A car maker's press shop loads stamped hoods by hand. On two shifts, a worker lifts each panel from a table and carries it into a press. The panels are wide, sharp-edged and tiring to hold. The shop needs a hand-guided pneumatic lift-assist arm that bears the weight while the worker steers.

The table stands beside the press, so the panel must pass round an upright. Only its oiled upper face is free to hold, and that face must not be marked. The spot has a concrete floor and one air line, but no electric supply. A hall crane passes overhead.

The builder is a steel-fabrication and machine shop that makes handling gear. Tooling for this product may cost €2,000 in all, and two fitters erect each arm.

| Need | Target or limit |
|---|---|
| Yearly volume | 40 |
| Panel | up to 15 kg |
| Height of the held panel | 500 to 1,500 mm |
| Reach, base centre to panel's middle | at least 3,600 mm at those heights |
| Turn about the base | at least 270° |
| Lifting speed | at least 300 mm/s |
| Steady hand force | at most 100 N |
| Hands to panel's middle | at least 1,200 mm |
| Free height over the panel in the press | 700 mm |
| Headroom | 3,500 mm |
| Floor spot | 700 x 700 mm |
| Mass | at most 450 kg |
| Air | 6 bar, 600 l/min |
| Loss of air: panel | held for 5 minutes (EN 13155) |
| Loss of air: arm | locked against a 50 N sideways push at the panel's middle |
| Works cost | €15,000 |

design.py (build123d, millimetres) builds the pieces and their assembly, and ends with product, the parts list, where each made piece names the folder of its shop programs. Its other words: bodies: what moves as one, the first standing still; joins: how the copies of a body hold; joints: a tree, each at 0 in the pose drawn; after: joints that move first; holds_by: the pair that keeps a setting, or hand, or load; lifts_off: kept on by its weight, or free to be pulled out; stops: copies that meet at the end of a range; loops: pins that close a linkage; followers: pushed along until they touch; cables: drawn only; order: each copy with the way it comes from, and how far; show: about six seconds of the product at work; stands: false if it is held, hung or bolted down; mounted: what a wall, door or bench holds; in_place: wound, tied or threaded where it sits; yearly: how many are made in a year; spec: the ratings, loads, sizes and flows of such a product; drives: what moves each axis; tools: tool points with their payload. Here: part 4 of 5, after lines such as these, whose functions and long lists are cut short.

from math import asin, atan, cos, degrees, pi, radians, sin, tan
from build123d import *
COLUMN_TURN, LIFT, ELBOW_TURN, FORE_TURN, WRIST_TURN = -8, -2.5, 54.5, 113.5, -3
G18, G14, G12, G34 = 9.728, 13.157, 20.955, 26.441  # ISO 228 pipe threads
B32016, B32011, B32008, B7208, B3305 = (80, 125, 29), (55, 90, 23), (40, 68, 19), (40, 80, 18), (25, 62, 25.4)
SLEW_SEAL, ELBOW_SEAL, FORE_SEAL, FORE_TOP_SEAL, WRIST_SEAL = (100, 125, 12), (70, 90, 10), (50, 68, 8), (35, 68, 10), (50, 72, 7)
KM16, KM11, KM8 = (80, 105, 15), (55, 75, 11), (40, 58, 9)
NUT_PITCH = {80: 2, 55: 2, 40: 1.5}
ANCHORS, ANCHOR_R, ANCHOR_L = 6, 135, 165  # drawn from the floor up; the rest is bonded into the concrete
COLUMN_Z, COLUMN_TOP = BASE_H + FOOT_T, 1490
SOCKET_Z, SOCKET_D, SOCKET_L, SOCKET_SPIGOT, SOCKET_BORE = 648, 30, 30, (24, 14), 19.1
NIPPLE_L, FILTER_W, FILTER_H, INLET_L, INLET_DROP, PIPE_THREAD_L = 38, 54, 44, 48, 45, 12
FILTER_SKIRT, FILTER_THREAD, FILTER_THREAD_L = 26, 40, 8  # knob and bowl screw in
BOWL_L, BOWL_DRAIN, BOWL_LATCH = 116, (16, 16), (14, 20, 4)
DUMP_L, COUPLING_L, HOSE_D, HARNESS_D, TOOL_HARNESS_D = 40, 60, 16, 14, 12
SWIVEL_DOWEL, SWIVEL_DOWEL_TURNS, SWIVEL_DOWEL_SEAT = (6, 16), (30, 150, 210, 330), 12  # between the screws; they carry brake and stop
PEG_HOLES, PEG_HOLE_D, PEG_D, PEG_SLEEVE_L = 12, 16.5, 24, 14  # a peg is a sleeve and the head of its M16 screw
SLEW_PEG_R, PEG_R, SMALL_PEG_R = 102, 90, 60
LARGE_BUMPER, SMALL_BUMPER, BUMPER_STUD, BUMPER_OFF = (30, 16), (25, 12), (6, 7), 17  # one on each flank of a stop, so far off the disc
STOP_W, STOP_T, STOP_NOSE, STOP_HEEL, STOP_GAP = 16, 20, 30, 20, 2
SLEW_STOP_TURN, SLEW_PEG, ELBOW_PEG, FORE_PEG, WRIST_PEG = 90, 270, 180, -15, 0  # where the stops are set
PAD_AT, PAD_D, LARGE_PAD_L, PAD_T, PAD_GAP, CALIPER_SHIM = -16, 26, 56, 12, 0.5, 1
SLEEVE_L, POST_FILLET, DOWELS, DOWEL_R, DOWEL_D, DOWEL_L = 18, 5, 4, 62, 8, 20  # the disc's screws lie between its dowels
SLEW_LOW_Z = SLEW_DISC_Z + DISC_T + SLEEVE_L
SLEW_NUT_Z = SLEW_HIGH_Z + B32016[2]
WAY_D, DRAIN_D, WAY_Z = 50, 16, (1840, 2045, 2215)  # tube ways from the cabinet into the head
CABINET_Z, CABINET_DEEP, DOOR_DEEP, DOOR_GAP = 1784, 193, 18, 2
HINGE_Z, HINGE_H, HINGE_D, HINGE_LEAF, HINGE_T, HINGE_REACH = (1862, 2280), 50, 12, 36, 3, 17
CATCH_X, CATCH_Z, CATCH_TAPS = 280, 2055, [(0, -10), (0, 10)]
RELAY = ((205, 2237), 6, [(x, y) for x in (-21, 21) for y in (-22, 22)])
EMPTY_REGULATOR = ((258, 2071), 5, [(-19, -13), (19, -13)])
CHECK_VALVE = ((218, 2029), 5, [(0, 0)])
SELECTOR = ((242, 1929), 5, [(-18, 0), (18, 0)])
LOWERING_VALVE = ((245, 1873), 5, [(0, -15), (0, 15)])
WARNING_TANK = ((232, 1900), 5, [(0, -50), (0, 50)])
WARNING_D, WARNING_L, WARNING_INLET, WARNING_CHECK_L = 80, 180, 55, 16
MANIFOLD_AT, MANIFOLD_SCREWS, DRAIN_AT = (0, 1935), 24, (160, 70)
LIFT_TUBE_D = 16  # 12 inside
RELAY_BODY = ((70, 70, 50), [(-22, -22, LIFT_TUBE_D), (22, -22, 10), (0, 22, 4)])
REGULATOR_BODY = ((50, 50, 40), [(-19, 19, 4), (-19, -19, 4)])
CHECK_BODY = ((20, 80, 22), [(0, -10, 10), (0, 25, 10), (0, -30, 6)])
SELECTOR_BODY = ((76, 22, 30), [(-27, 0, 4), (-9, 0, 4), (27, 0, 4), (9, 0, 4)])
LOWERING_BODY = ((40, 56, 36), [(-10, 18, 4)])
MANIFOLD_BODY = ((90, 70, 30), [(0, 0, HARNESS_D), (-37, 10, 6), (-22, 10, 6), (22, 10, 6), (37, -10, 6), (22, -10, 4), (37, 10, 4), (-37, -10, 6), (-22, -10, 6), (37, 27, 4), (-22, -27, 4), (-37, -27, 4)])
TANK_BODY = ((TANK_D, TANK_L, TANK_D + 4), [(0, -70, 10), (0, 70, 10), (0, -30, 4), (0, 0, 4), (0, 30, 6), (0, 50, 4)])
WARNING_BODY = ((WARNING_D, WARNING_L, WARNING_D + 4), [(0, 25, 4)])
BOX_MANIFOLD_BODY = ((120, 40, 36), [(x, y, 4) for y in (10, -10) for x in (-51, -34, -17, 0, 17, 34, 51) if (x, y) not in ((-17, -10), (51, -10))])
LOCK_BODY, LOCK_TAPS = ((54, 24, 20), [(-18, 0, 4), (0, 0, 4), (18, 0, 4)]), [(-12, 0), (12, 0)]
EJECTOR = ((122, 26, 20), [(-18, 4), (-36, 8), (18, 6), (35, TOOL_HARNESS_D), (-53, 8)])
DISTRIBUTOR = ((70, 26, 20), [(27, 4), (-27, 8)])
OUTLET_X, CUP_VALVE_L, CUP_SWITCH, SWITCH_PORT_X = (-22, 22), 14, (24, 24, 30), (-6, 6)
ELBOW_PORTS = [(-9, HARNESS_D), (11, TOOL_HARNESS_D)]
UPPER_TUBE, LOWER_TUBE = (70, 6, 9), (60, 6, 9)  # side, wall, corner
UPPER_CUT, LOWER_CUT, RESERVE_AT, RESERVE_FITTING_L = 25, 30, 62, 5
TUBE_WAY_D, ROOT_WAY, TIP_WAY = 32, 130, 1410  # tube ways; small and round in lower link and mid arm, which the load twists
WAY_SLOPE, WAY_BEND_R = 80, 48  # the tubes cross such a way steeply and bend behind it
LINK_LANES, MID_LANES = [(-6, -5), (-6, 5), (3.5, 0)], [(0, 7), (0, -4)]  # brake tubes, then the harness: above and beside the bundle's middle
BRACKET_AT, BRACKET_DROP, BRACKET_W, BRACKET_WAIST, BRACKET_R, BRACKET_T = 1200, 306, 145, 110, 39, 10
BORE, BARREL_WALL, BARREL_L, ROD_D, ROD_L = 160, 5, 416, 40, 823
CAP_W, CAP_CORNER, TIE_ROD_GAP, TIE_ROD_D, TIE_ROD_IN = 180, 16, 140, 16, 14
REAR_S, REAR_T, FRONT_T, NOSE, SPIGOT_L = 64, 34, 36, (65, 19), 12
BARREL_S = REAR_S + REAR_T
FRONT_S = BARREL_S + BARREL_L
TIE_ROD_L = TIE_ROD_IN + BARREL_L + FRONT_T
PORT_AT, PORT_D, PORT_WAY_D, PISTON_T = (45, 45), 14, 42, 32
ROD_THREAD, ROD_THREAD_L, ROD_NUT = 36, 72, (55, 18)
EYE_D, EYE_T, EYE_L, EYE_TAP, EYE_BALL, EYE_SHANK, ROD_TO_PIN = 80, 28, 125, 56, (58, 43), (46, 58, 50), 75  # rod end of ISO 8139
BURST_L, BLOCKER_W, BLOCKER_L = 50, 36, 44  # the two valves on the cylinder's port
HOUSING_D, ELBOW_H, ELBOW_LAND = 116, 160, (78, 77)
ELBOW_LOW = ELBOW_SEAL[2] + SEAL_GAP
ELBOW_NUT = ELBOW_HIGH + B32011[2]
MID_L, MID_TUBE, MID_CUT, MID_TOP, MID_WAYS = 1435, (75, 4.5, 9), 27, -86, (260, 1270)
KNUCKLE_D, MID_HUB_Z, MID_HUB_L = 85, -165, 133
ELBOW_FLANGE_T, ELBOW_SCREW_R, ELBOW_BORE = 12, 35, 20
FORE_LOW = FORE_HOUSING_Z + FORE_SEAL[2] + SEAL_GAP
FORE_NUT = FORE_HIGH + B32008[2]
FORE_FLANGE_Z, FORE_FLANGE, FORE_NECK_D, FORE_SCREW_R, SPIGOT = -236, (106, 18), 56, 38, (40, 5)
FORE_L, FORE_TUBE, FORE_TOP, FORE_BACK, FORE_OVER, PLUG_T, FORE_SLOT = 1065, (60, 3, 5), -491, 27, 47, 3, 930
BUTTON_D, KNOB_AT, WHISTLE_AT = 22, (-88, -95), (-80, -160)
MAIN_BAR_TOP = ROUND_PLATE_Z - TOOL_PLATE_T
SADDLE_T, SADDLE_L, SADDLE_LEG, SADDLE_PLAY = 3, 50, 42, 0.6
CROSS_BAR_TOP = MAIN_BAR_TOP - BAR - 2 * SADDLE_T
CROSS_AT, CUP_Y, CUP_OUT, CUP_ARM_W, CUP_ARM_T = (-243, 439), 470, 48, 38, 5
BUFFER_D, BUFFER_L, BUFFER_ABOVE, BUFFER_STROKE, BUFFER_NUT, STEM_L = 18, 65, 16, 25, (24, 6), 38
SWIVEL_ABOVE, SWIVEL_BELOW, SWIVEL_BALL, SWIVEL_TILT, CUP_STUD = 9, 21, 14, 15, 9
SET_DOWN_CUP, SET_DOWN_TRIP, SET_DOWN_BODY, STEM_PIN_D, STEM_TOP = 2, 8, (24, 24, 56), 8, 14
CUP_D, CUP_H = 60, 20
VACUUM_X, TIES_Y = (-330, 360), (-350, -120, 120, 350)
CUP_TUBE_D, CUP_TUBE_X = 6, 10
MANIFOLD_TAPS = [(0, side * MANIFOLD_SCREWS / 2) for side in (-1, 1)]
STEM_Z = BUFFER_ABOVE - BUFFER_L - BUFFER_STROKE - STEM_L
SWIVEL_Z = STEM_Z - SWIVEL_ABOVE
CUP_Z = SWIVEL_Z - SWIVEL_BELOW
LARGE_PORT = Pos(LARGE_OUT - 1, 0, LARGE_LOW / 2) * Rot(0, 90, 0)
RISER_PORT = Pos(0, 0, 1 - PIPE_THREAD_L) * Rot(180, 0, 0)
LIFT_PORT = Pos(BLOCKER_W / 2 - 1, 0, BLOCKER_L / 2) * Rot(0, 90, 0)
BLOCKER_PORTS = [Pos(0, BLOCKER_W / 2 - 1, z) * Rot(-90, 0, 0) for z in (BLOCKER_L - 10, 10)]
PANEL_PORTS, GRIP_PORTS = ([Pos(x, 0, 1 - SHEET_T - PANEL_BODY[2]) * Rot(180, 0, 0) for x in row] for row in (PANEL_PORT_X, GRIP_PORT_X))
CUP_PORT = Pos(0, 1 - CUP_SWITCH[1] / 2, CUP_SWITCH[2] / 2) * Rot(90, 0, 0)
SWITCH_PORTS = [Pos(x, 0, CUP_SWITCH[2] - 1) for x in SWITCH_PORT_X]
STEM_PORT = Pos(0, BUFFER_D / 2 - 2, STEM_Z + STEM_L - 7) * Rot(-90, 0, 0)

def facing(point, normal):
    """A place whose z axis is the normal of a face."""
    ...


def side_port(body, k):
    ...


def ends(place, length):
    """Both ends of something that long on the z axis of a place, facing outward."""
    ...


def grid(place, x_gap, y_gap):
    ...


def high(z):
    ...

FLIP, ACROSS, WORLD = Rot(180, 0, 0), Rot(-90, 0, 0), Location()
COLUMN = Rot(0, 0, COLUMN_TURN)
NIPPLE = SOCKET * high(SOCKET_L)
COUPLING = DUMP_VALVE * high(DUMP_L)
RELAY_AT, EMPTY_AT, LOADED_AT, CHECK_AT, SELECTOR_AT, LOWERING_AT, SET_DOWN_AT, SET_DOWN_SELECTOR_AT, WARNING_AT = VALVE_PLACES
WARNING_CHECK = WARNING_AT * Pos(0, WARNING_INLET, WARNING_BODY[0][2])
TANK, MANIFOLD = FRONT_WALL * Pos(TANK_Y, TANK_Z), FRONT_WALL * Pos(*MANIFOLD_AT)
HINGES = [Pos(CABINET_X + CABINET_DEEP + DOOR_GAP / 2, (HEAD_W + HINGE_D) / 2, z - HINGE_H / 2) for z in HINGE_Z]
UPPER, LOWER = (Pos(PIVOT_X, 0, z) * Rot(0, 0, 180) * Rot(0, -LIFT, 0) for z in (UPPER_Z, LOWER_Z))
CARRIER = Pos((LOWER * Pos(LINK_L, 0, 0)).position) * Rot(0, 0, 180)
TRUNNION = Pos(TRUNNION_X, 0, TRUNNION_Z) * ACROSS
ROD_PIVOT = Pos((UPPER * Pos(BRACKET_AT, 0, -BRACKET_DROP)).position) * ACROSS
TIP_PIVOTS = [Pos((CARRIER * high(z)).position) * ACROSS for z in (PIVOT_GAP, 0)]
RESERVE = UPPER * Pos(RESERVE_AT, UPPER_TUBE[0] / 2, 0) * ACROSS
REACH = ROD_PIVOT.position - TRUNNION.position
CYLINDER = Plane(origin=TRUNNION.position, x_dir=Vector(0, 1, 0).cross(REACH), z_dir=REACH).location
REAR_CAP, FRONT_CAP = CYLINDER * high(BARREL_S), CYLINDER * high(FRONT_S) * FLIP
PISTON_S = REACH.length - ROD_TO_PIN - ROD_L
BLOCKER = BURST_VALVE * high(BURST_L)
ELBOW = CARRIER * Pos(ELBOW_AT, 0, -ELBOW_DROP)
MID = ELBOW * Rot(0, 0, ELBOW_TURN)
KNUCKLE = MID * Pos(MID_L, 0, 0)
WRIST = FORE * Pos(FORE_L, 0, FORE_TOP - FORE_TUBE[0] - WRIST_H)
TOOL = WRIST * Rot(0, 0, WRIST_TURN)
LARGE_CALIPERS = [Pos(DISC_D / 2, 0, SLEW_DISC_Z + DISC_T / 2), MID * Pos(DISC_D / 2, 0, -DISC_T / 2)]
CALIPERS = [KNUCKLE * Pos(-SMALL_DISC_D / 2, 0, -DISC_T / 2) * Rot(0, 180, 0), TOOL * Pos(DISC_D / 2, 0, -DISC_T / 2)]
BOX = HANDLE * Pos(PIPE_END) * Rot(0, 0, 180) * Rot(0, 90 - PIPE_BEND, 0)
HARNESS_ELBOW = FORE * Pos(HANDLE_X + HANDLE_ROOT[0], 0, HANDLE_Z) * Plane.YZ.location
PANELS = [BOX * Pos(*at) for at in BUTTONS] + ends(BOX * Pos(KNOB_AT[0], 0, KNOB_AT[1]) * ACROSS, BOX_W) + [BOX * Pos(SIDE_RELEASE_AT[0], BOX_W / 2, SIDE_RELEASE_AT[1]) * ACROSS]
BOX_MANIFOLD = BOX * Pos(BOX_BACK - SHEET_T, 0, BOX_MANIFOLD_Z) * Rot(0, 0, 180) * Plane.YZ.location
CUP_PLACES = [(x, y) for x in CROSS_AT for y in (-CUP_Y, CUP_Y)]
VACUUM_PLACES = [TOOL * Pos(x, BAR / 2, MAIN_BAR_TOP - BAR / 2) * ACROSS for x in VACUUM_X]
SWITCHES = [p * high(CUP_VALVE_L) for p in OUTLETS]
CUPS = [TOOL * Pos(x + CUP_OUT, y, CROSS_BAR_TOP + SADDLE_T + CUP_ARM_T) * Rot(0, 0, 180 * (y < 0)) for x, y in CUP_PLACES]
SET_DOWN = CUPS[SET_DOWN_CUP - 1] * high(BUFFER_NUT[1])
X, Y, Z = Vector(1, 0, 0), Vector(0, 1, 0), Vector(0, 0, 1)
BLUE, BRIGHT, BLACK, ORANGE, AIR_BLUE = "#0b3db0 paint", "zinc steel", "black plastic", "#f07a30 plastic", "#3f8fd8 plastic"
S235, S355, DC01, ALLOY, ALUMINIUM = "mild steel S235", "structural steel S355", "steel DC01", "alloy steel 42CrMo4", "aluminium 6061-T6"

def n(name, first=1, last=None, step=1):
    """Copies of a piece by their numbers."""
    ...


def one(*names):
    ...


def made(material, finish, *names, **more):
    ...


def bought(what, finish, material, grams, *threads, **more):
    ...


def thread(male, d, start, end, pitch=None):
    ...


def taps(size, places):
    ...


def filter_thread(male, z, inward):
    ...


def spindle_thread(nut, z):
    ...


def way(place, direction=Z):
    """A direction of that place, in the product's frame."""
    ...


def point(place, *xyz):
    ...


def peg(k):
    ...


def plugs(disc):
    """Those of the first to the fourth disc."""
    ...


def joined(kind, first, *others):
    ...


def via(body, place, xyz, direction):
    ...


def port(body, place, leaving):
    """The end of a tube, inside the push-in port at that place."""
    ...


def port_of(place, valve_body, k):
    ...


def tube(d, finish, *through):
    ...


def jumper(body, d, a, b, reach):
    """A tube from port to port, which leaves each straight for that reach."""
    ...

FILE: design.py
def cup_tube(k):
    """From a cup switch along the top of a cross bar, over the bracket and down to a cup's stem."""
    (x, y), start = CUP_PLACES[k], VACUUM_X[k // 2] + OUTLET_X[k % 2]
    side, lane, top = 1 if y > 0 else -1, x + CUP_TUBE_X, CROSS_BAR_TOP + CUP_TUBE_D / 2 + 0.2
    return tube(CUP_TUBE_D, ORANGE, port("tool", SWITCHES[k] * CUP_PORT, True),
                via("tool", TOOL, ((start + lane) / 2, 74 if side > 0 else 5, MAIN_BAR_TOP + (24 if side > 0 else 22)), (lane - start, 30 if side > 0 else -120, -15)),
                via("tool", TOOL, (lane, side * (TIES_Y[2] - 5), top), side * Y), via("tool", TOOL, (lane, side * (TIES_Y[3] + 10), top), side * Y),
                via("tool", TOOL, (lane + 8, side * (CUP_Y + 70), top + 75), (0.3, side, 0)), via("tool", TOOL, (x + CUP_OUT + 8, side * (CUP_Y + 125), top), -Z),
                via(f"cup {k + 1}", CUPS[k] * STEM_PORT, (0, 0, 60), -Z), port(f"cup {k + 1}", CUPS[k] * STEM_PORT, False))


def vacuum_port(which, k):
    return VACUUM_PLACES[which] * side_port((EJECTOR, DISTRIBUTOR)[which], k)


def elbow_port(k):
    return HARNESS_ELBOW * facing((ELBOW_PORTS[k][0], -12, 11), (0, -1, 0))


def through_tube(body, wall, ways, lane):
    """In at one tube way in the lower wall of a square tube, along the tube, and out at the other."""
    (above, beside), vias = lane, []
    for x, sense in zip(ways, (-1, 1)):
        centre = wall * Pos(x, 0, 0) * Rot(0, sense * WAY_SLOPE, 0) * high(-WAY_BEND_R)
        vias += [via(body, centre * Rot(0, -sense * turn, 0), (0, beside, WAY_BEND_R + above), X) for turn in (WAY_SLOPE, WAY_SLOPE / 2, 0)[::sense]]
    return vias


def through_link(k):
    return through_tube("lower link", LOWER * high((LOWER_TUBE[1] - LOWER_TUBE[0]) / 2), (ROOT_WAY, TIP_WAY), LINK_LANES[k])


def through_mid_arm(k):
    return through_tube("mid arm", MID * high(MID_TOP - MID_TUBE[0] + MID_TUBE[1] / 2), MID_WAYS, MID_LANES[k])


def brake_line(k):
    """From the cabinet through the lower link, round its side, in a loop before the carrier, and down through the elbow spindle."""
    side = 2 * k - 1
    y, lane = 4 * side, 11 * side
    return [port("head", port_of(MANIFOLD, MANIFOLD_BODY, 3 - k), True), via("head", WORLD, (185, -3 * lane, 2000), Z),
            via("head", WORLD, (125, -lane, WAY_Z[1] + 10), -X), via("head", WORLD, (40, -lane, WAY_Z[1] - 7), -X),
            *through_link(k), via("lower link", LOWER, (TIP_WAY + 8, 32 * side, -58), (0.5, side, 0)),
            via("lower link", LOWER, (TIP_WAY + 38, 54 * side, -11), (0.5, -0.1 * side, 1)), via("lower link", LOWER, (TIP_WAY + 100, 28 * side, 55), (1, -0.5 * side, 0.35)),
            via("carrier", CARRIER, (0, y, 65), X), via("carrier", CARRIER, (50, 4 * y, 105), (0.4, 0, 1)),
            via("carrier", CARRIER, (130, 8 * y, 150), X), via("carrier", CARRIER, (205, 11 * y, 60), -Z), via("carrier", CARRIER, (222, 6 * y, -35), (1, -0.25 * y, 0)),
            via("carrier", CARRIER, (240, y, 60), Z), via("carrier", CARRIER, (160, y, 168), -X), via("carrier", ELBOW, (0, y, ELBOW_H + 30), -Z),
            via("carrier", ELBOW, (0, y, ELBOW_H), -Z), via("mid arm", MID, (0, y, MID_HUB_Z - ELBOW_FLANGE_T), -Z), via("mid arm", MID, (60, 2 * y, MID_HUB_Z - 60), X)]


def routed(body, place, d, a, b, ways, finish=AIR_BLUE):
    """From port to port of one body, by points and directions."""
    return tube(d, finish, port(body, a, True), *[via(body, place, xyz, direction) for xyz, direction in ways], port(body, b, False))


def cabinet_tube(d, a, b, *ways):
    return routed("head", WORLD, d, a, b, ways)


def box_tube(a, b, *ways):
    return routed("forearm", BOX, 4, a, b, ways)


def signal_tube(a, b, *ways):
    return routed("tool", TOOL, 4, a, b, ways, BLACK)


def stroke(lift):
    """How far the rod runs out when the links rise by that angle."""
    return round(((UPPER * Rot(0, -lift, 0) * Pos(BRACKET_AT, 0, -BRACKET_DROP)).position - TRUNNION.position).length - REACH.length, 2)


def swing(peg_r, bumper):
    """Degrees between a stop and the peg that touches its bumper."""
    return degrees(asin((bumper[1] + (STOP_W + PEG_D) / 2) / peg_r))


SLEW_END = COLUMN_TURN + SLEW_PEG - SLEW_STOP_TURN
SLEW_SWING, ELBOW_SWING, FORE_SWING, WRIST_SWING = swing(SLEW_PEG_R, LARGE_BUMPER), swing(PEG_R, LARGE_BUMPER), swing(SMALL_PEG_R, SMALL_BUMPER), swing(PEG_R, SMALL_BUMPER)
RANGES = {"slew": [SLEW_END + SLEW_SWING - 360, SLEW_END - SLEW_SWING],
          "lift": [round(s - PISTON_S, 2) for s in (BARREL_S + SPIGOT_L, FRONT_S - SPIGOT_L - PISTON_T)],
          "elbow": [ELBOW_PEG + ELBOW_SWING - 360 - ELBOW_TURN, ELBOW_PEG - ELBOW_SWING - ELBOW_TURN],
          "forearm": [FORE_SWING - 180 - FORE_PEG - FORE_TURN, 180 - FORE_SWING - FORE_PEG - FORE_TURN],
          "wrist": [WRIST_PEG + WRIST_SWING - 180 - WRIST_TURN, WRIST_PEG - WRIST_SWING + 180 - WRIST_TURN]}
DOOR_OPEN = 180 + 2 * degrees(atan((HINGE_D / 2 - HINGE_T) / HINGE_REACH))
LARGE_CLAMP, SMALL_CLAMP = 5000, 1300  # newtons; at a friction of 0.35 slew and elbow hold 470 N m, the forearm 75 and the wrist 120
# Each pad: its name, its copy, its caliper, the body that carries this, its disc, its place and its force
PADS = [(f"{axis} pad {k + 1}", pads[k], caliper, on, disc, ends(place, 0)[k], force) for axis, pads, caliper, on, disc, place, force in [
    ("slew", n("Large pad", 1, 2), "Large caliper-1", "head", "Slew disc-1", LARGE_CALIPERS[0], LARGE_CLAMP),
    ("elbow", n("Large pad", 3, 4), "Large caliper-2", "mid arm", "Swivel disc-1", LARGE_CALIPERS[1], LARGE_CLAMP),
    ("forearm", n("Brake pad", 1, 2), "Caliper-1", "mid arm", "Forearm disc-1", CALIPERS[0], SMALL_CLAMP),
    ("wrist", n("Brake pad", 3, 4), "Caliper-2", "tool", "Swivel disc-2", CALIPERS[1], SMALL_CLAMP)] for k in (0, 1)]
STOP_VALVE, TOP_RELEASE, WRIST_VALVE, BRAKE_VALVE, SIDE_RELEASE = [[panel * p for p in PANEL_PORTS] for panel in PANELS[:4] + PANELS[5:]]
GRIP_VALVE = [PANELS[4] * p for p in GRIP_PORTS]
SWITCH_OUT, SWITCH_IN = [[switch * p for switch in SWITCHES] for p in SWITCH_PORTS]
BOX_PORTS = [port_of(BOX_MANIFOLD, BOX_MANIFOLD_BODY, k) for k in range(len(BOX_MANIFOLD_BODY[1]))]
CALIPER, LARGE_CALIPER = (f"spring-applied disc brake caliper with two moving pads and an air cylinder to release, 8 mm disc, {force / 1000:g} kN" for force in (SMALL_CLAMP, LARGE_CLAMP))
AIR_CYLINDER = "low-friction tie-rod air cylinder 160 x 360, seal drag under 150 N, cushioned at both ends, long rod, ports in the end faces"
MID_AXIS, FORE_AXIS = MID_TOP - MID_TUBE[0] / 2, FORE_TOP - FORE_TUBE[0] / 2
OUTLET_THREADS = [thread(False, G14, (x, 0, EJECTOR[0][2]), (x, 0, EJECTOR[0][2] - CUP_STUD - 2)) for x in OUTLET_X]
SUPPLY_BAR = 6
THRUST = round(SUPPLY_BAR * 0.1 * pi * BORE ** 2 / 4)  # newtons; on its shortest lever, 0.305 m, it gives the lift 3700 N m

product = {
    "name": "Pneumatic lift assist for car hoods",
    "yearly": 40,
    "pieces": {
        **made(S235, BLUE, "Base plate", "Base skirt", "Base ring", "Foot flange", "Foot gusset", "Top gusset", "Top flange", "Air socket", "Head back", "Head front", "Head roof",
               "Screw block", "Cylinder seat", "Elbow caliper post", "Arm caliper post", "Drag post", "Rear plug", "Tip plug", "Knee plate", "Handle cheek", "Handle root",
               "Handle pipe", "Handle fin", "Handle guard", "Grip lug", "Saddle", "Cup arm"),
        **made(S355, BLUE, "Column pipe", "Head floor", "Head side", "Slew stop", "Upper link", "Lower link", "Root boss", "Tip boss", "Rod bracket", "Trunnion eye", "Carrier plate",
               "Elbow housing", "Mid hub", "Mid arm", "Arm stop", "Forearm housing", "Forearm post", "Forearm tube", "Wrist housing"),
        **made(DC01, BLUE, "Cabinet", "Cabinet door", "Box shell", "Box side", "Button side", "Box cover"),
        **made(S235, "black paint", "Post cap"),
        **made(S235, BRIGHT, "Wrist stop", "Trunnion flange", "End washer", "Standoff"),
        **made(S355, BRIGHT, "Slew hub", "Hub flange", "Levelling plate", "Seal sleeve", "Slew disc", "Swivel disc", "Forearm disc"),
        **made("steel C45", BRIGHT, "Disc hub", "Peg sleeve", "Slew peg", "Root bush", "Tip bush", "Trunnion bush", "Eye spacer", "Root collar", "Tip collar", "Trunnion collar", "Eye collar"),
        **made(ALLOY, BRIGHT, "Slew post", threads=spindle_thread(KM16, SLEW_NUT_Z - COLUMN_TOP)),
        **made(ALLOY, BRIGHT, "Elbow spindle", threads=spindle_thread(KM11, ELBOW_NUT - MID_HUB_Z)),
        **made(ALLOY, BRIGHT, "Forearm spindle", threads=spindle_thread(KM8, FORE_NUT - FORE_FLANGE_Z)),
        **made(ALLOY, BRIGHT, "Wrist spindle", threads=spindle_thread(KM8, 2 * B7208[2])),
        **made(ALLOY, "blackened steel", "Root pin", "Tip pin", "Trunnion pin", "Rod pin"),
        **made(ALUMINIUM, "aluminium", "Bracket tie", "Root spacer", "Tip spacer", "Slew cap", "Elbow cap", "Wrist hub", "Round plate", "Tool plate", "Wrist caliper post"),
        **made("aluminium 6063-T6", "aluminium", "Frame bar"),
        **made("stainless steel 304", "stainless steel", "Grip", "Caliper shim", "Large shim"),
        **made("phenolic laminate", "#5a3a22 plastic", "Drag pad"),
        **made("spring steel", "blackened steel", "Drag spring"),
        "Disc dowel": {"bought": "ISO2338 8x20"},
        "Cross pin": bought("hardened dowel pin ISO 8734, 10 m6 x 55", "steel", "bearing steel 100Cr6", 34),
        "Swivel dowel": bought("hardened dowel pin ISO 8734, {} m6 x {}".format(*SWIVEL_DOWEL), "steel", "bearing steel 100Cr6", 4),
        "Hole plug": bought(f"ribbed push-in blanking plug for a {PEG_HOLE_D} mm hole", "#a8aaad plastic", "TPE", 2),
        # Screws that have no locknut go in with medium-strength threadlocker; pipe threads with sealant.
        **{name: {"bought": what, "finish": BRIGHT} for name, what in {
            "Anchor": f"ROD M20x{ANCHOR_L}", "Anchor washer": "ISO7089 M20", "Anchor nut": "ISO4032 M20", "Jack screw": "ISO4026 M16x20", "Slew bolt": "ISO4762 M12x45",
            "Slew washer": "ISO7089 M12", "Slew peg screw": "ISO4762 M16x25",
            "Cap screw": "ISO4762 M4x12", "Stop peg": "ISO4762 M16x40", "Peg nut": "ISO4032 M16", "Stop screw": "ISO10642 M8x50", "Reservoir screw": "ISO4762 M8x16",
            "Caliper screw": "ISO4762 M8x60", "Head screw": "ISO7380 M10x30", "Levelling nut": "ISO4032 M12", "Levelling screw": "ISO4017 M12x55",
            "Trunnion screw": "ISO7380 M8x30", "Cabinet screw": "ISO4762 M8x10", "Relay screw": "ISO7380 M6x10", "Valve screw": "ISO7380 M5x10", "Manifold screw": "ISO7380 M5x20",
            "Pin screw": "ISO4017 M10x25", "Tie screw": "ISO7380 M6x20", "Seat screw": "ISO4762 M16x30", "Collar screw": "ISO10642 M8x20", "Hub bolt": "ISO10642 M12x45",
            "Caliper bolt": "ISO4762 M12x110", "Drag screw": "ISO4026 M16x50", "Drag nut": "ISO4035 M16", "Pull screw": "ISO7380 M5x10", "Pull nut": "ISO4032 M5",
            "Disc screw": "ISO4762 M6x20", "Elbow screw": "ISO4762 M8x25", "Disc hub screw": "ISO7380 M8x30",
            "Post screw": "ISO4762 M8x30", "Handle screw": "ISO7380 M10x20", "Clinch nut": "CLINCH M4", "Cover screw": "ISO7380 M4x8", "Hub screw": "ISO4762 M8x55",
            "Standoff screw": "ISO4762 M10x100", "Sunk screw": "ISO10642 M8x30", "Tool screw": "ISO4762 M8x25", "Saddle screw": "ISO4017 M8x12", "Block screw": "ISO4762 M8x30"}.items()},
        **{name: bought(what, "steel", "bearing steel 100Cr6", grams) for name, what, grams in [
            ("Slew cone", "taper roller bearing 32016", 850), ("Slew cup", "taper roller bearing 32016", 430), ("Elbow cone", "taper roller bearing 32011", 360),
            ("Elbow cup", "taper roller bearing 32011", 200), ("Forearm cone", "taper roller bearing 32008", 180), ("Forearm cup", "taper roller bearing 32008", 90),
            ("Wrist inner ring", "angular contact ball bearing 7208", 190), ("Wrist outer ring", "angular contact ball bearing 7208", 180),
            ("Pivot inner ring", "sealed double-row ball bearing 3305-2RS", 175), ("Pivot outer ring", "sealed double-row ball bearing 3305-2RS", 175)]},
        **{name: bought("lip seal {} x {} x {}".format(*size), "black rubber", "rubber NBR", grams) for name, size, grams in [
            ("Slew seal", SLEW_SEAL, 70), ("Elbow seal", ELBOW_SEAL, 35), ("Forearm seal", FORE_SEAL, 20), ("Forearm top seal", FORE_TOP_SEAL, 30), ("Wrist seal", WRIST_SEAL, 25)]},
        **{name: bought(f"self-locking bearing locknut M{nut[0]} x {NUT_PITCH[nut[0]]}", "blackened steel", "steel C45", grams, thread(False, nut[0], 0, nut[2], NUT_PITCH[nut[0]]))
           for name, nut, grams in [("Slew locknut", KM16, 400), ("Elbow locknut", KM11, 160), ("Small locknut", KM8, 85)]},
        "Barrel": bought(AIR_CYLINDER, "aluminium", "aluminium 6063-T6", 2900),
        "Rear cap": bought(AIR_CYLINDER, "black paint", "aluminium A380", 2700, thread(False, G34, (*PORT_AT, -REAR_T), (*PORT_AT, 16 - REAR_T)),
                           *[thread(False, TIE_ROD_D, point(p, 0, 0, -REAR_T), point(p)) for p in grid(WORLD, TIE_ROD_GAP, TIE_ROD_GAP)]),
        "Front cap": bought(AIR_CYLINDER, "black paint", "aluminium A380", 2900, thread(False, G34, (*PORT_AT, -FRONT_T), (*PORT_AT, 16 - FRONT_T))),
        "Tie rod": bought(AIR_CYLINDER, BRIGHT, "steel C45", 800, thread(True, TIE_ROD_D, -TIE_ROD_L, TIE_ROD_IN + 4 - TIE_ROD_L)),
        "Piston rod": bought(AIR_CYLINDER, "chrome", "steel C45", 9500, thread(True, ROD_THREAD, ROD_L - ROD_THREAD_L, ROD_L)),
        "Rod eye": bought("spherical rod end ISO 8139, M36 x 2, PTFE lined", BRIGHT, "steel C45", 1500, thread(False, ROD_THREAD, (-EYE_L, 0, 0), (EYE_TAP - EYE_L, 0, 0))),
        "Rod eye ball": bought("spherical rod end ISO 8139, M36 x 2, PTFE lined", "steel", "bearing steel 100Cr6", 410),
        **{name: bought("spherical plain bearing GE35, PTFE lined", "steel", "bearing steel 100Cr6", 115) for name in ("Trunnion ring", "Trunnion ball")},
        **{name: bought("polyurethane stop bumper {} x {}, 90 Shore A, M6 stud".format(*size), BLACK, "TPU", grams, thread(True, BUMPER_STUD[0], 0, -BUMPER_STUD[1]))
           for name, size, grams in (("Large bumper", LARGE_BUMPER, 24), ("Small bumper", SMALL_BUMPER, 15))},
        "Rod nut": bought("thin nut M36 x 2", BRIGHT, "steel C45", 220, thread(False, ROD_THREAD, 0, ROD_NUT[1])),
        "Large caliper": bought(LARGE_CALIPER, "grey paint", "aluminium A356", 2100),
        "Large pad": bought(LARGE_CALIPER, "blackened steel", "steel C45", 100),
        "Caliper": bought(CALIPER, "grey paint", "aluminium A356", 520),
        "Brake pad": bought(CALIPER, "blackened steel", "steel C45", 40),

        "Filter body": bought("filter regulator G1/2, 10 bar, with gauge", "aluminium", "aluminium A380", 380, *[thread(False, G12, (s * FILTER_W / 2, 0, 0), (s * (FILTER_W / 2 - 15), 0, 0)) for s in (1, -1)],
                              filter_thread(False, FILTER_H / 2, -1), filter_thread(False, -FILTER_H / 2 - FILTER_SKIRT, 1)),
        "Filter knob": bought("filter regulator G1/2, 10 bar, with gauge", BLACK, "acetal (POM)", 110, filter_thread(True, FILTER_H / 2, -1)),
        "Filter bowl": bought("filter regulator G1/2, 10 bar, with gauge", "#b4b4ac plastic", "PC", 90, filter_thread(True, -FILTER_H / 2 - FILTER_SKIRT, 1),
                              thread(False, G18, -FILTER_H / 2 - FILTER_SKIRT - BOWL_L, 6 - FILTER_H / 2 - FILTER_SKIRT - BOWL_L)),
        "Filter drain": bought("filter regulator G1/2, 10 bar, with gauge", BLACK, "acetal (POM)", 5, thread(True, G18, 0, 6)),
        "Nipple": bought("bulkhead nipple G1/2, with push-in port for 10 mm tube", BRIGHT, S235, 120, thread(True, G12, 0, -PIPE_THREAD_L), thread(True, G12, NIPPLE_L, NIPPLE_L + PIPE_THREAD_L)),
        "Inlet elbow": bought("street elbow G1/2", "brass", "brass CW617N", 240, thread(True, G12, 0, -PIPE_THREAD_L), thread(False, G12, (0, -INLET_DROP, INLET_L), (0, 15 - INLET_DROP, INLET_L))),
        "Dump valve": bought("lockable 3/2 slide valve G1/2", "brass", "brass CW617N", 170, thread(True, G12, 0, -PIPE_THREAD_L), thread(False, G12, DUMP_L, DUMP_L - 15)),
        "Hose coupling": bought("quick coupling G1/2 for 16 mm hose", BRIGHT, S235, 160, thread(True, G12, 0, -PIPE_THREAD_L)),
        "Burst valve": bought("hose-burst valve G3/4, set to shut at an outflow of 800 l/min", "aluminium", ALUMINIUM, 110, thread(True, G34, 0, -PIPE_THREAD_L), thread(False, G34, BURST_L, BURST_L - 16)),
        "Blocking valve": bought("pilot-operated blocking valve G3/4 for 16 mm tube, shuts under 4.5 bar", "aluminium", "aluminium A380", 210, thread(True, G34, 0, -PIPE_THREAD_L)),
        "Reserve fitting": bought("push-in fitting G1/8 for 6 mm tube", "nickel", "brass CW617N", 12, thread(True, G18, 0, -UPPER_TUBE[1])),
        "Breather": bought("flat sintered silencer G3/4", "bronze", "sintered bronze", 55, thread(True, G34, 0, -PIPE_THREAD_L)),
        "Harness elbow": bought("multi-tube bulkhead elbow M20 x 1.5", BLACK, "PA6-GF30", 40, thread(True, 20, 0, -PIPE_THREAD_L)),
        "Hinge pin half": bought("weld-on lift-off hinge 50 mm", BLUE, S235, 60),
        "Hinge door half": bought("weld-on lift-off hinge 50 mm", BLUE, S235, 35),
        "Door catch": bought("magnetic door catch 60 N", "black paint", "zinc", 110, *taps(5, CATCH_TAPS)),
        "Door pull": bought("flush door pull 110 x 52", "stainless steel", "stainless steel 304", 310),
        "Wall grommet": bought("grommet for a 50 mm hole", "black rubber", "rubber EPDM", 12),
        **{name: bought("grommet for a 25 mm hole", "black rubber", "rubber EPDM", 4) for name in ("Forearm grommet", "Box grommet")},
        **{name: bought(f"grommet for a {TUBE_WAY_D} mm hole in a {section[1]} mm wall", "black rubber", "rubber EPDM", 5)
           for name, section in (("Link grommet", LOWER_TUBE), ("Arm grommet", MID_TUBE))},
        "Wrist grommet": bought(f"oval grommet for an 80 x 36 slot in a {FORE_TUBE[1]} mm wall", "black rubber", "rubber EPDM", 8),
        "Floor grommet": bought("grommet for a 16 mm hole", "black rubber", "rubber EPDM", 2),
        "Reservoir": bought("air reservoir 1.3 l, 16 bar, with drain", "grey paint", S235, 1500),
        "Warning reservoir": bought("air reservoir 0.75 l, 16 bar", "grey paint", S235, 900, *taps(*WARNING_TANK[1:]),
                                    thread(False, G18, (0, WARNING_INLET, WARNING_BODY[0][2]), (0, WARNING_INLET, WARNING_BODY[0][2] - 8))),
        "Warning check valve": bought("soft-seated non-return valve G1/8 for 4 mm tube", "nickel", "brass CW617N", 20, thread(True, G18, 0, -UPPER_TUBE[1])),
        "Pilot relay": bought("pilot-operated precision regulator (volume booster), 1500 l/min in and out, 10 bar", "aluminium", "aluminium A380", 620, *taps(*RELAY[1:])),
        "Regulator": bought("precision regulator 0.1 to 8 bar, with gauge", "dark grey paint", "aluminium A380", 340, *taps(*EMPTY_REGULATOR[1:])),
        "Check valve": bought("non-return valve, 10 mm tube, with a branch on its inlet side", "aluminium", "aluminium A380", 90, *taps(*CHECK_VALVE[1:])),
        "Selector valve": bought("3/2 vacuum-piloted selector valve", "aluminium", "aluminium A380", 130, *taps(*SELECTOR[1:])),
        "Set-down selector": bought("3/2 air-piloted selector valve, with a throttle in its switched way", "aluminium", "aluminium A380", 130, *taps(*SELECTOR[1:])),
        "Lock valve": bought("3/2 air-piloted valve, normally open", "aluminium", "aluminium A380", 70, *taps(5, LOCK_TAPS)),
        "Lowering valve": bought("2/2 push-button bleed valve with gauge", "aluminium", "aluminium A380", 210, *taps(*LOWERING_VALVE[1:])),
        **{name: bought("multi-tube connector block, 8 ways", "aluminium", ALUMINIUM, grams, *taps(5, MANIFOLD_TAPS)) for name, grams in (("Manifold", 420), ("Box manifold", 380))},
        "Panel valve": bought("3/2 panel valve, 22 mm", "aluminium", "zinc", 110, thread(True, BUTTON_D, 0, 7, 1.5)),
        "Grip valve": bought("5/2 panel valve, 22 mm", "aluminium", "zinc", 130, thread(True, BUTTON_D, 0, 7, 1.5)),
        "Stop button": bought("latching mushroom head, 22 mm", "#b01818 plastic", "PA6", 25, thread(False, BUTTON_D, 0, 8, 1.5)),
        "Release button": bought("push-button head with guard collar, 22 mm", BLACK, "PA6", 18, thread(False, BUTTON_D, 0, 8, 1.5)),
        "Selector knob": bought("two-position selector head, 22 mm", "#55555c plastic", "PA6", 16, thread(False, BUTTON_D, 0, 8, 1.5)),
        "Grip knob": bought("two-position selector head, 22 mm", "#55555c plastic", "PA6", 16, thread(False, BUTTON_D, 0, 8, 1.5)),
        "Vacuum gauge": bought("vacuum gauge 40 mm, G1/8, with red and green range", "stainless steel", "stainless steel 304", 60, thread(True, G18, 0, -10)),
        "Gauge fitting": bought("female push-in fitting G1/8 for 4 mm tube", "nickel", "brass CW617N", 18, thread(False, G18, 0, 10)),
        "Whistle": bought("pneumatic vacuum switch with a signal port and a 5 l/min air whistle, sounds above -76 kPa", "aluminium", "aluminium A380", 70, *taps(5, [(0, 0)])),
        "Bar cap": bought("end cap for 45 x 45 profile", BLACK, "TPE", 7),
        "T-nut": bought("T-slot nut M8, 10 mm slot", BRIGHT, S235, 15, thread(False, 8, -0.5, -11.3)),
        "Buffer body": bought("sprung level compensator M18 x 1.5, 25 mm, 4 to 12 N", "nickel", "brass C360", 70, thread(True, BUFFER_D, BUFFER_ABOVE, -CUP_ARM_T, 1.5)),
        "Buffer stem": bought("sprung level compensator M18 x 1.5, 25 mm, 4 to 12 N", "nickel", "stainless steel 303", 100, thread(False, G14, STEM_Z, STEM_Z + CUP_STUD + 2)),
        "Cup valve": bought("vacuum flow check valve G1/4", "aluminium", ALUMINIUM, 10, thread(True, G14, 0, CUP_STUD), thread(False, G14, -CUP_VALVE_L, CUP_STUD + 2 - CUP_VALVE_L)),
        "Cup switch": bought("vacuum-piloted 3/2 valve on a G1/4 through port for 6 mm tube, opens at -50 kPa", "aluminium", ALUMINIUM, 45, thread(True, G14, 0, -CUP_STUD)),
        "Swivel socket": bought("ball joint for suction cups G1/4, 15 degrees", "brass", "brass C360", 30, thread(True, G14, SWIVEL_ABOVE, SWIVEL_ABOVE + CUP_STUD)),
        "Swivel ball": bought("ball joint for suction cups G1/4, 15 degrees", "brass", "brass C360", 28, thread(False, G14, -SWIVEL_BELOW, CUP_STUD + 1 - SWIVEL_BELOW)),
        "Set-down valve": bought("3/2 plunger valve with overtravel, M18 x 1.5", "aluminium", ALUMINIUM, 70, thread(False, BUFFER_D, 0, BUFFER_ABOVE - BUFFER_NUT[1] + 1, 1.5)),
        "Set-down plunger": bought("3/2 plunger valve with overtravel, M18 x 1.5", "stainless steel", "stainless steel 303", 9),
        "Buffer nut": bought("thin nut M18 x 1.5", "nickel", "brass C360", 12, thread(False, BUFFER_D, 0, BUFFER_NUT[1], 1.5)),
        "Suction cup": bought("oil-resistant suction cup 60 mm, G1/4", "black rubber", "rubber NBR", 28, thread(True, G14, 0, CUP_STUD)),
        "Ejector": bought("vacuum ejector with filter, check valve, air saving set to restart at -80 kPa, latching vacuum valve and blow-off, -85 kPa", "aluminium", "aluminium A380", 220, *OUTLET_THREADS),
        "Distributor": bought("vacuum distributor, 8 mm tube to two G1/4 outlets and a 4 mm tube", "aluminium", ALUMINIUM, 85, *OUTLET_THREADS),
        "Cable tie": bought("cable tie 4.8 x 300", BLACK, "PA6", 1.5, flexible=True),
    },
    "bodies": {
        "frame": one("Base plate", "Column pipe", "Slew post"),
        "head": one("Slew seal", "Slew hub", "Hub flange", "Slew cap", "Head floor", "Slew stop", "Head back", "Head roof", "Cabinet", "Door catch", "Floor grommet", "Reservoir", "Pilot relay",
                    "Check valve", "Selector valve", "Lowering valve", "Manifold", "Large caliper", "Large shim", "Trunnion pin", "Trunnion ball", "Trunnion collar", "Trunnion bush",
                    "Set-down selector", "Warning reservoir", "Warning check valve")
        + n("Slew cup", 1, 2) + n("Cap screw", 1, 3) + n("Hub bolt", 1, 8) + n("Caliper bolt", 1, 2) + n("Large bumper", 1, 2) + n("Head side", 1, 2) + n("Head front", 1, 2) + n("Head screw", 1, 6)
        + n("Levelling plate", 1, 2) + n("Screw block", 1, 4) + n("Levelling nut", 1, 4) + n("Levelling screw", 1, 4) + n("Trunnion flange", 1, 2) + n("Trunnion screw", 1, 8) + n("Cabinet screw", 1, 4)
        + n("Hinge pin half", 1, 2) + n("Wall grommet", 1, 3) + n("Regulator", 1, 3) + n("Relay screw", 1, 4) + n("Valve screw", 1, 17) + n("Manifold screw", 1, 2) + n("Reservoir screw", 1, 2)
        + n("Pivot inner ring", 1, 4) + n("Root spacer", 1, 2) + n("Root collar", 1, 2) + n("Root bush", 1, 2) + n("Root pin", 1, 2) + n("End washer", 1, 6) + n("Pin screw", 1, 6),
        "door": one("Cabinet door", "Door pull") + n("Hinge door half", 1, 2) + n("Pull screw", 1, 2) + n("Pull nut", 1, 2),
        "upper link": one("Upper link", "Root boss", "Tip boss", "Reserve fitting", "Rod pin", "Rod eye ball", "Bracket tie", "Eye collar", "Eye spacer") + n("Pivot outer ring", 1, 2) + n("Pivot outer ring", 5, 6)
        + n("End washer", 11, 12) + n("Pin screw", 11, 12) + n("Rod bracket", 1, 2) + n("Tie screw", 1, 8),
        "lower link": one("Lower link") + n("Link grommet", 1, 2) + n("Root boss", 2) + n("Tip boss", 2) + n("Pivot outer ring", 3, 4) + n("Pivot outer ring", 7, 8),
        "barrel": one("Barrel", "Cylinder seat", "Trunnion eye", "Trunnion ring", "Rear cap", "Front cap", "Burst valve", "Blocking valve", "Breather") + n("Seat screw", 1, 4) + n("Tie rod", 1, 4),
        "rod": one("Piston rod", "Rod nut", "Rod eye"),
        "carrier": one("Elbow housing", "Elbow seal", "Elbow cap", "Swivel disc") + n("Carrier plate", 1, 2) + n("Elbow cup", 1, 2) + n("Disc screw", 1, 6) + peg(1) + n("Cap screw", 4, 6)
        + n("Pivot inner ring", 5, 8) + n("Tip spacer", 1, 2) + n("Tip collar", 1, 2) + n("Tip bush", 1, 2) + n("Tip pin", 1, 2) + n("End washer", 7, 10) + n("Pin screw", 7, 10) + n("Swivel dowel", 1, 4) + plugs(2),
        "mid arm": one("Mid arm", "Mid hub", "Elbow spindle", "Elbow locknut", "Forearm housing", "Forearm seal", "Forearm top seal", "Elbow caliper post", "Arm caliper post", "Caliper", "Caliper shim")
        + n("Elbow cone", 1, 2) + n("Elbow screw", 1, 4) + n("Forearm cup", 1, 2) + n("Arm stop", 1, 2) + n("Large bumper", 3, 4) + n("Small bumper", 1, 2) + n("Arm grommet", 1, 2)
        + n("Large caliper", 2) + n("Large shim", 2) + n("Caliper bolt", 3, 4) + n("Caliper screw", 1, 2) + [copy for part in ("post", "pad", "spring", "screw", "nut") for copy in n(f"Drag {part}", 1, 2)],
        "forearm": one("Forearm tube", "Forearm spindle", "Small locknut", "Forearm disc", "Disc hub", "Cross pin", "Post cap", "Forearm post", "Rear plug", "Tip plug", "Handle root", "Harness elbow",
                       "Handle pipe", "Handle fin", "Box shell", "Box side", "Button side", "Box cover", "Grip", "Stop button", "Grip knob", "Vacuum gauge", "Gauge fitting", "Whistle", "Box manifold",
                       "Wrist housing", "Wrist seal", "Forearm grommet", "Wrist grommet", "Box grommet", "Grip valve", "Lock valve")
        + n("Forearm cone", 1, 2) + n("Disc hub screw", 1, 4) + n("Post screw", 1, 6) + n("Knee plate", 1, 2) + n("Handle cheek", 1, 2) + n("Handle screw", 1, 4)
        + n("Clinch nut", 1, 6) + n("Cover screw", 1, 6) + n("Handle guard", 1, 2) + n("Grip lug", 1, 2) + n("Panel valve", 1, 5) + n("Release button", 1, 2) + n("Selector knob", 1, 2)
        + n("Valve screw", 18, 22) + n("Wrist outer ring", 1, 2) + n("Swivel disc", 2) + n("Disc screw", 7, 12) + n("Swivel dowel", 5, 8) + peg(2) + peg(3) + plugs(3) + plugs(4),
        "tool": one("Wrist spindle", "Wrist hub", "Round plate", "Tool plate", "Wrist caliper post", "Wrist stop", "Ejector", "Distributor", "Set-down valve") + n("Wrist inner ring", 1, 2)
        + n("Small locknut", 2) + n("Hub screw", 1, 4) + n("Standoff", 1, 4) + n("Standoff screw", 1, 4) + n("Sunk screw", 1, 2) + n("Tool screw", 1, 4) + n("Stop screw", 1, 2) + n("Small bumper", 3, 4)
        + n("Caliper", 2) + n("Caliper shim", 2) + n("Caliper screw", 3, 4) + n("Frame bar", 1, 3) + n("Bar cap", 1, 6) + n("Saddle", 1, 8) + n("T-nut", 1, 22) + n("Saddle screw", 1, 16)
        + n("Cup arm", 1, 4) + n("Buffer body", 1, 4) + n("Buffer nut", 1, 4) + n("Block screw", 1, 2) + n("Cup valve", 1, 4) + n("Cup switch", 1, 4) + n("Cable tie", 1, 8),
        **{name: [pad] for name, pad, *_ in PADS},
        **{f"cup {k}": n("Buffer stem", k) + n("Swivel socket", k) for k in range(1, 5)},
        **{f"swivel {k}": n("Swivel ball", k) + n("Suction cup", k) for k in range(1, 5)},
        "set-down": one("Set-down plunger"),
    },
    "joins": [  # welds are MAG fillets; those of the sheet boxes and the grip are TIG
        *joined("weld", "Base plate-1", "Base skirt-1", "Base ring-1"),
        *joined("weld", "Column pipe-1", "Foot flange-1", "Top flange-1", "Air socket-1", n("Foot gusset", 1, 6), n("Top gusset", 1, 6)),
        *joined("weld", "Foot flange-1", n("Foot gusset", 1, 6)), *joined("weld", "Top flange-1", n("Top gusset", 1, 6)),
        *joined("weld", "Slew hub-1", "Hub flange-1"), *joined("weld", "Head floor-1", "Slew stop-1", "Head back-1", n("Head side", 1, 2)),
        *[join for k in (1, 2) for join in joined("weld", f"Head side-{k}", "Head back-1", "Head roof-1", f"Head front-{k}", n("Screw block", 2 * k - 1, 2 * k))],
        *joined("weld", "Cabinet-1", n("Hinge pin half", 1, 2)), *joined("weld", "Cabinet door-1", n("Hinge door half", 1, 2)),
        *joined("weld", "Upper link-1", "Root boss-1", "Tip boss-1", n("Rod bracket", 1, 2)), *joined("weld", "Lower link-1", "Root boss-2", "Tip boss-2"),
        *joined("weld", "Cylinder seat-1", "Trunnion eye-1"),
        *joined("weld", "Elbow housing-1", n("Carrier plate", 1, 2)), *joined("weld", "Mid arm-1", "Mid hub-1", "Forearm housing-1", "Elbow caliper post-1", "Arm caliper post-1", n("Arm stop", 1, 2), n("Drag post", 1, 2)),
        *joined("weld", "Forearm post-1", "Post cap-1", "Forearm tube-1", n("Knee plate", 1, 2), n("Handle cheek", 1, 2)),
        *joined("weld", "Forearm tube-1", "Rear plug-1", "Tip plug-1", "Wrist housing-1", n("Knee plate", 1, 2)),
        *joined("weld", "Handle pipe-1", "Handle root-1", "Handle fin-1", "Box shell-1", n("Handle guard", 1, 2)), *joined("weld", "Handle root-1", "Handle fin-1"),
        *joined("weld", "Box shell-1", "Box side-1", "Button side-1", n("Handle guard", 1, 2), n("Grip lug", 1, 2)), *joined("weld", "Grip-1", n("Handle guard", 1, 2), n("Grip lug", 1, 2)),
        *[[f"Saddle-{k}", f"Saddle-{k + 2}", "weld"] for k in (1, 2)], *[[f"Saddle-{k + 4}", f"Cup arm-{k}", "weld"] for k in range(1, 5)],
        *joined("press", "Slew post-1", n("Disc dowel", 1, DOWELS)), *joined("press", "Slew hub-1", "Slew seal-1", n("Slew cup", 1, 2)),
        *[[boss_copy, f"Pivot outer ring-{2 * k + 1}", "press"] for k, boss_copy in enumerate(n("Root boss", 1, 2) + n("Tip boss", 1, 2))],
        *[join for k, disc in enumerate(["Slew disc-1", "Swivel disc-1", "Forearm disc-1", "Swivel disc-2"], 1) for join in joined("press", disc, plugs(k))],
        *joined("press", "Trunnion eye-1", "Trunnion ring-1"),
        *joined("press", "Elbow housing-1", "Elbow seal-1", n("Elbow cup", 1, 2), n("Swivel dowel", 1, 4)), *joined("press", "Wrist housing-1", n("Swivel dowel", 5, 8)),
        *joined("press", "Forearm housing-1", "Forearm seal-1", "Forearm top seal-1", n("Forearm cup", 1, 2)), *joined("press", "Swivel disc-2", "Wrist seal-1"),
        *joined("press", "Button side-1", n("Clinch nut", 1, 6, 2)), *joined("press", "Box side-1", n("Clinch nut", 2, 6, 2)),
        *[[f"Frame bar-{k}", cap, "press"] for k in (1, 2, 3) for cap in n("Bar cap", 2 * k - 1, 2 * k)],
        *joined("tie", "Frame bar-2", n("Cable tie", 1, 4)), *joined("tie", "Frame bar-3", n("Cable tie", 5, 8)),
    ],
    "joints": [
        {"name": "slew", "type": "hinge", "on": "frame", "moves": "head", "at": [0, 0, SLEW_LOW_Z], "axis": [0, 0, 1], "range": RANGES["slew"]},
        {"name": "upper link", "type": "hinge", "on": "head", "moves": "upper link", "at": point(UPPER), "axis": [0, 1, 0]},
        {"name": "lower link", "type": "hinge", "on": "head", "moves": "lower link", "at": point(LOWER), "axis": [0, 1, 0]},
        {"name": "carrier", "type": "hinge", "on": "upper link", "moves": "carrier", "at": point(TIP_PIVOTS[0]), "axis": [0, 1, 0]},
        {"name": "trunnion", "type": "hinge", "on": "head", "moves": "barrel", "at": point(TRUNNION), "axis": [0, 1, 0]},  # its ball also tilts a little sideways
        # The lift axis is the links' hinge, 30 degrees up and down, 1590 mm at the tool; it is listed by the 360 mm stroke that moves it
        {"name": "lift", "type": "slide", "on": "barrel", "moves": "rod", "at": point(FRONT_CAP), "axis": way(CYLINDER), "range": RANGES["lift"]},
        # The elbow reaches its stops with the forearm straight; folded, forearm or frame would meet the column first.
        {"name": "elbow", "type": "hinge", "on": "carrier", "moves": "mid arm", "at": point(ELBOW, 0, 0, ELBOW_LOW), "axis": [0, 0, 1], "range": RANGES["elbow"], "after": {"forearm": -FORE_TURN},
         "holds_by": ["Drag pad-1", "Swivel disc-1"]},
        {"name": "forearm", "type": "hinge", "on": "mid arm", "moves": "forearm", "at": point(KNUCKLE, 0, 0, FORE_LOW), "axis": [0, 0, 1], "range": RANGES["forearm"], "holds_by": ["Drag pad-2", "Forearm disc-1"]},
        {"name": "wrist", "type": "hinge", "on": "forearm", "moves": "tool", "at": point(WRIST), "axis": [0, 0, 1], "range": RANGES["wrist"]},
        {"name": "door", "type": "hinge", "on": "head", "moves": "door", "at": point(HINGES[0]), "axis": [0, 0, 1], "range": [0, DOOR_OPEN], "lifts_off": True},
        *[{"name": name, "type": "slide", "on": on, "moves": name, "at": point(c, PAD_AT, 0, -PAD_T), "axis": way(c), "range": [0, PAD_GAP]} for name, _, _, on, _, c, _ in PADS],
        *[{"name": f"cup {k}", "type": "slide", "on": "tool", "moves": f"cup {k}", "at": point(c, 0, 0, BUFFER_ABOVE - BUFFER_L), "axis": [0, 0, 1], "range": [0, BUFFER_STROKE]} for k, c in enumerate(CUPS, 1)],
        *[{"name": f"swivel {k}", "type": "ball", "on": f"cup {k}", "moves": f"swivel {k}", "at": point(c, 0, 0, SWIVEL_Z), "axis": [0, 0, 1], "range": [-SWIVEL_TILT, SWIVEL_TILT]} for k, c in enumerate(CUPS, 1)],
        {"name": "set-down", "type": "slide", "on": "tool", "moves": "set-down", "at": point(SET_DOWN, 0, 0, STEM_TOP + SET_DOWN_TRIP), "axis": [0, 0, 1], "range": [0, BUFFER_STROKE - SET_DOWN_TRIP]},
    ],
    "loops": [{"between": ["lower link", "carrier"], "at": point(TIP_PIVOTS[1]), "axis": [0, 1, 0]}, {"between": ["rod", "upper link"], "at": point(ROD_PIVOT), "axis": [0, 1, 0], "type": "ball"}],
    "followers": [{"joint": "set-down", "between": ["Set-down plunger-1", f"Buffer stem-{SET_DOWN_CUP}"], "toward": -1}],
    "stops": [
        *[{"joint": joint, "at": end, "between": [stop_peg, bumper]} for stop_peg, (joint, bumpers) in zip(one("Slew peg") + n("Stop peg", 1, 3), [
            ("slew", n("Large bumper", 1, 2)[::-1]), ("elbow", n("Large bumper", 3, 4)[::-1]), ("forearm", n("Small bumper", 1, 2)[::-1]), ("wrist", n("Small bumper", 3, 4))])
          for end, bumper in zip(RANGES[joint], bumpers)],
        *[{"joint": "lift", "at": end, "between": ["Piston rod-1", cap]} for end, cap in zip(RANGES["lift"], one("Rear cap", "Front cap"))],
        {"joint": "door", "at": 0, "between": ["Cabinet door-1", "Door catch-1"]}, {"joint": "door", "at": DOOR_OPEN, "between": ["Hinge door half-1", "Hinge pin half-1"]},
        *[{"joint": name, "at": at, "between": [pad, other]} for name, pad, caliper, _, disc, *_ in PADS for at, other in ((0, caliper), (PAD_GAP, disc))],
        *[{"joint": "set-down", "at": at, "between": one("Set-down plunger", "Set-down valve")} for at in (0, BUFFER_STROKE - SET_DOWN_TRIP)],
        *[{"joint": f"cup {k}", "at": at, "between": [f"Buffer stem-{k}", f"Buffer body-{k}"]} for k in range(1, 5) for at in (0, BUFFER_STROKE)],
    ],
    # The four upright axes are turned by hand. A caliper's spring closes it and air only opens it; the lift's brake is the blocking valve on the cylinder's port
    "drives": [{"joint": "lift", "by": ["Barrel-1", "Piston rod-1"], "rated": THRUST, "peak": THRUST, "speed": 90, "brake": True},
               *[{"joint": name, "by": [caliper, pad], "rated": force, "peak": force, "speed": 10} for name, pad, caliper, *_, force in PADS]],
    "tools": [{"on": "Tool plate-1", "at": point(TOOL, sum(CROSS_AT) / 2 + CUP_OUT, 0, CROSS_BAR_TOP + SADDLE_T + CUP_ARM_T + CUP_Z - CUP_H), "payload_kg": 15}],
    # There is no electric supply. One air rail, 6 bar and 600 l/min: hose, lockable dump valve, filter regulator, riser in the column, check valve, reservoir.
    # Lift: the reservoir feeds the pilot relay, which fills the cylinder through a 16 mm tube and the blocking and burst valves on its port; at full speed these cost 20 N at the grip.
    # If the tube fails, the burst valve shuts. The lowering valve lets a locked arm down, after a loss of air or for service.
    # Harnesses, 4 mm tubes in one sleeve, join the cabinet's manifold, the one in the control box, the ejector and the set-down valve. They are drawn as one tube each
    #   arm: brake supply, brake release, ejector air, vacuum reserve, warning air, held signal, release signal
    #   tool: ejector air, vacuum reserve, wrist brake release, latch signal, held signal, release signal
    # Brakes: air from ahead of the check valve passes the stop valve and the lock valve. From there the +y selector releases slew, elbow and forearm and opens the blocking valve,
    # and the top selector releases the wrist alone. Stop, the dump valve or a loss of air locks all five axes at once.
    # Vacuum: the ejector runs from the reservoir and keeps the upper link evacuated. Its latch joins the cups to it, each through a cup valve and then a cup switch.
    # Held signal: line vacuum passes the four cup switches in series. Each reads its own cup, behind the cup valve, so the signal stands only while all four hold a panel.
    # It goes to the gauge, the whistle and the selector valve, which pilots the relay from the empty regulator (3.33 bar) or, with the signal, from the loaded one (3.65 bar).
    # Warning air: a reservoir of its own, behind its own check valve, feeds only the grip valve, and nothing on it bleeds; without supply it blows the whistle for 45 s.
    # The -y knob at "lift" sets the latch and arms the whistle: without the held signal it sounds, and its air shuts the lock valve, so a missed or lost panel locks all axes.
    # The knob at "set down" keeps the vacuum and feeds the two release buttons (330 mm apart, round the box's edge). While both are held, the release signal turns the set-down selector
    # to the third regulator (3.1 bar) over two seconds. The arm lands the panel and leans on it with 100 N, 40 of which press the buffers in and open the set-down valve.
    # Only through that valve does the signal clear the latch and blow off, so the cylinder is unloaded before the panel is let go.
    "cables": [
        tube(HOSE_D, "black rubber", via("frame", COUPLING, (0, 0, COUPLING_L - 12), Z), via("frame", COLUMN, (262, 0, 320), (0.1, 0, -1)),
             via("frame", COLUMN, (335, 0, 125), (0.6, 0, -1)), via("frame", COLUMN, (470, 0, HOSE_D / 2), X)),
        tube(10, AIR_BLUE, port("frame", NIPPLE * RISER_PORT, True), via("frame", COLUMN, (60, 0, SOCKET_Z), -X), via("frame", COLUMN, (0, 0, SOCKET_Z + 60), Z), via("frame", WORLD, (0, 0, COLUMN_TOP - 60), Z),
             via("head", WORLD, (0, 0, 1790), Z), via("head", WORLD, (50, 0, WAY_Z[0]), X), via("head", WORLD, (130, 0, WAY_Z[0]), (1, 0, 0.2)), via("head", WORLD, (222, -25, 1950), (0, 0.3, 1)),
             via("head", port_of(CHECK_AT, CHECK_BODY, 0), (0, 0, 70), -Z), port("head", port_of(CHECK_AT, CHECK_BODY, 0), False)),
        cabinet_tube(10, port_of(CHECK_AT, CHECK_BODY, 1), port_of(TANK, TANK_BODY, 0), ((242, 40, 2057), (0.9, -1, -0.4)), ((253, -67, 2066), (-1, -0.7, 0.5))),
        cabinet_tube(10, port_of(TANK, TANK_BODY, 1), port_of(RELAY_AT, RELAY_BODY, 1), ((262, -41, 2223), (0.4, 1, 0.2)), ((244, 20, 2223), (-1, 0.9, -0.5))),
        jumper("head", 4, port_of(TANK, TANK_BODY, 3), port_of(EMPTY_AT, REGULATOR_BODY, 0), 30),
        cabinet_tube(4, port_of(TANK, TANK_BODY, 2), port_of(LOADED_AT, REGULATOR_BODY, 0), ((276, -55, 2100), (0.4, 0.5, -1)), ((258, 10, 2005), (-0.6, 1, -0.7))),
        jumper("head", 4, port_of(EMPTY_AT, REGULATOR_BODY, 1), port_of(SELECTOR_AT, SELECTOR_BODY, 0), 30),
        cabinet_tube(4, port_of(LOADED_AT, REGULATOR_BODY, 1), port_of(SELECTOR_AT, SELECTOR_BODY, 2), ((254, 14, 1946), (1, -0.1, -0.5))),
        cabinet_tube(4, port_of(SELECTOR_AT, SELECTOR_BODY, 1), port_of(SET_DOWN_SELECTOR_AT, SELECTOR_BODY, 2), ((272, 0, 1990), (0.2, -0.3, 1)), ((278, -20, 2200), Z)),
        cabinet_tube(4, port_of(TANK, TANK_BODY, 5), port_of(SET_DOWN_AT, REGULATOR_BODY, 0), ((232, -50, 2203), (0.3, 1, 0.2)), ((215, -15, 2262), Z)),
        cabinet_tube(4, port_of(SET_DOWN_AT, REGULATOR_BODY, 1), port_of(SET_DOWN_SELECTOR_AT, SELECTOR_BODY, 0), ((208, -42, 2300), -Z)),
        cabinet_tube(4, port_of(SET_DOWN_SELECTOR_AT, SELECTOR_BODY, 1), port_of(RELAY_AT, RELAY_BODY, 2)),
        cabinet_tube(4, port_of(MANIFOLD, MANIFOLD_BODY, 9), port_of(SET_DOWN_SELECTOR_AT, SELECTOR_BODY, 3), ((185, 37, 2030), Z), ((280, 22, 2190), (0.2, 0, 1)), ((276, 0, 2256), (-0.5, -1, 0.4))),
        cabinet_tube(4, port_of(MANIFOLD, MANIFOLD_BODY, 11), WARNING_CHECK * high(WARNING_CHECK_L - 1), ((180, -10, 1875), (0.5, 1, -0.7)), ((212, 12, 1848), X)),
        cabinet_tube(4, port_of(WARNING_AT, WARNING_BODY, 0), port_of(MANIFOLD, MANIFOLD_BODY, 10), ((210, -2, 1888), (-1, 0, 0.4))),
        jumper("head", 4, port_of(MANIFOLD, MANIFOLD_BODY, 6), port_of(SELECTOR_AT, SELECTOR_BODY, 3), 25),
        cabinet_tube(6, port_of(CHECK_AT, CHECK_BODY, 2), port_of(MANIFOLD, MANIFOLD_BODY, 8), ((208, 17, 1968), (-0.2, -1, -0.5))),
        cabinet_tube(6, port_of(TANK, TANK_BODY, 4), port_of(MANIFOLD, MANIFOLD_BODY, 1), ((258, -59, 2090), (-0.4, -0.1, -1))),
        tube(LIFT_TUBE_D, AIR_BLUE, port("head", port_of(RELAY_AT, RELAY_BODY, 0), True), via("head", WORLD, (126, -6, 2223), (-1, -0.3, -0.1)), via("head", WORLD, (50, 7, 2145), (-0.1, 0.5, -1)),
             port("barrel", BLOCKER * LIFT_PORT, False)),
        tube(4, AIR_BLUE, port("head", port_of(MANIFOLD, MANIFOLD_BODY, 5), True), via("head", WORLD, (165, 18, 1885), -Z), via("head", WORLD, (97, 0, 1855), -X),
             via("head", WORLD, (30, -10, 1915), (-0.5, 0, 1)), port("barrel", BLOCKER * BLOCKER_PORTS[0], False)),
        tube(4, AIR_BLUE, port("head", port_of(LOWERING_AT, LOWERING_BODY, 0), True), via("head", WORLD, (190, 20, 1860), -X), via("head", WORLD, (97, -12, 1850), -X),
             via("head", WORLD, (27, -20, 1930), (-0.2, 0, 1)), port("barrel", BLOCKER * BLOCKER_PORTS[1], False)),
        tube(6, AIR_BLUE, port("head", port_of(MANIFOLD, MANIFOLD_BODY, 7), True), via("head", WORLD, (209, -27, 2044), (-0.2, -0.1, 1)), via("head", WORLD, (100, 3, 2204), (-1, -0.1, 0.7)),
             via("upper link", UPPER, (36, 104, -24), (1, 0, 1)), port("upper link", RESERVE * high(RESERVE_FITTING_L - 1), False)),
        tube(6, ORANGE, port("head", port_of(MANIFOLD, MANIFOLD_BODY, 4), True), via("head", WORLD, (175, 50, 1890), -Z), via("head", WORLD, (*DRAIN_AT, CABINET_Z + 15), -Z),
             via("head", WORLD, (*DRAIN_AT, CABINET_Z - 15), -Z), via("head", WORLD, (279, 8, 1663), (-0.5, -0.5, -1)), port("head", LARGE_CALIPERS[0] * LARGE_PORT, False)),
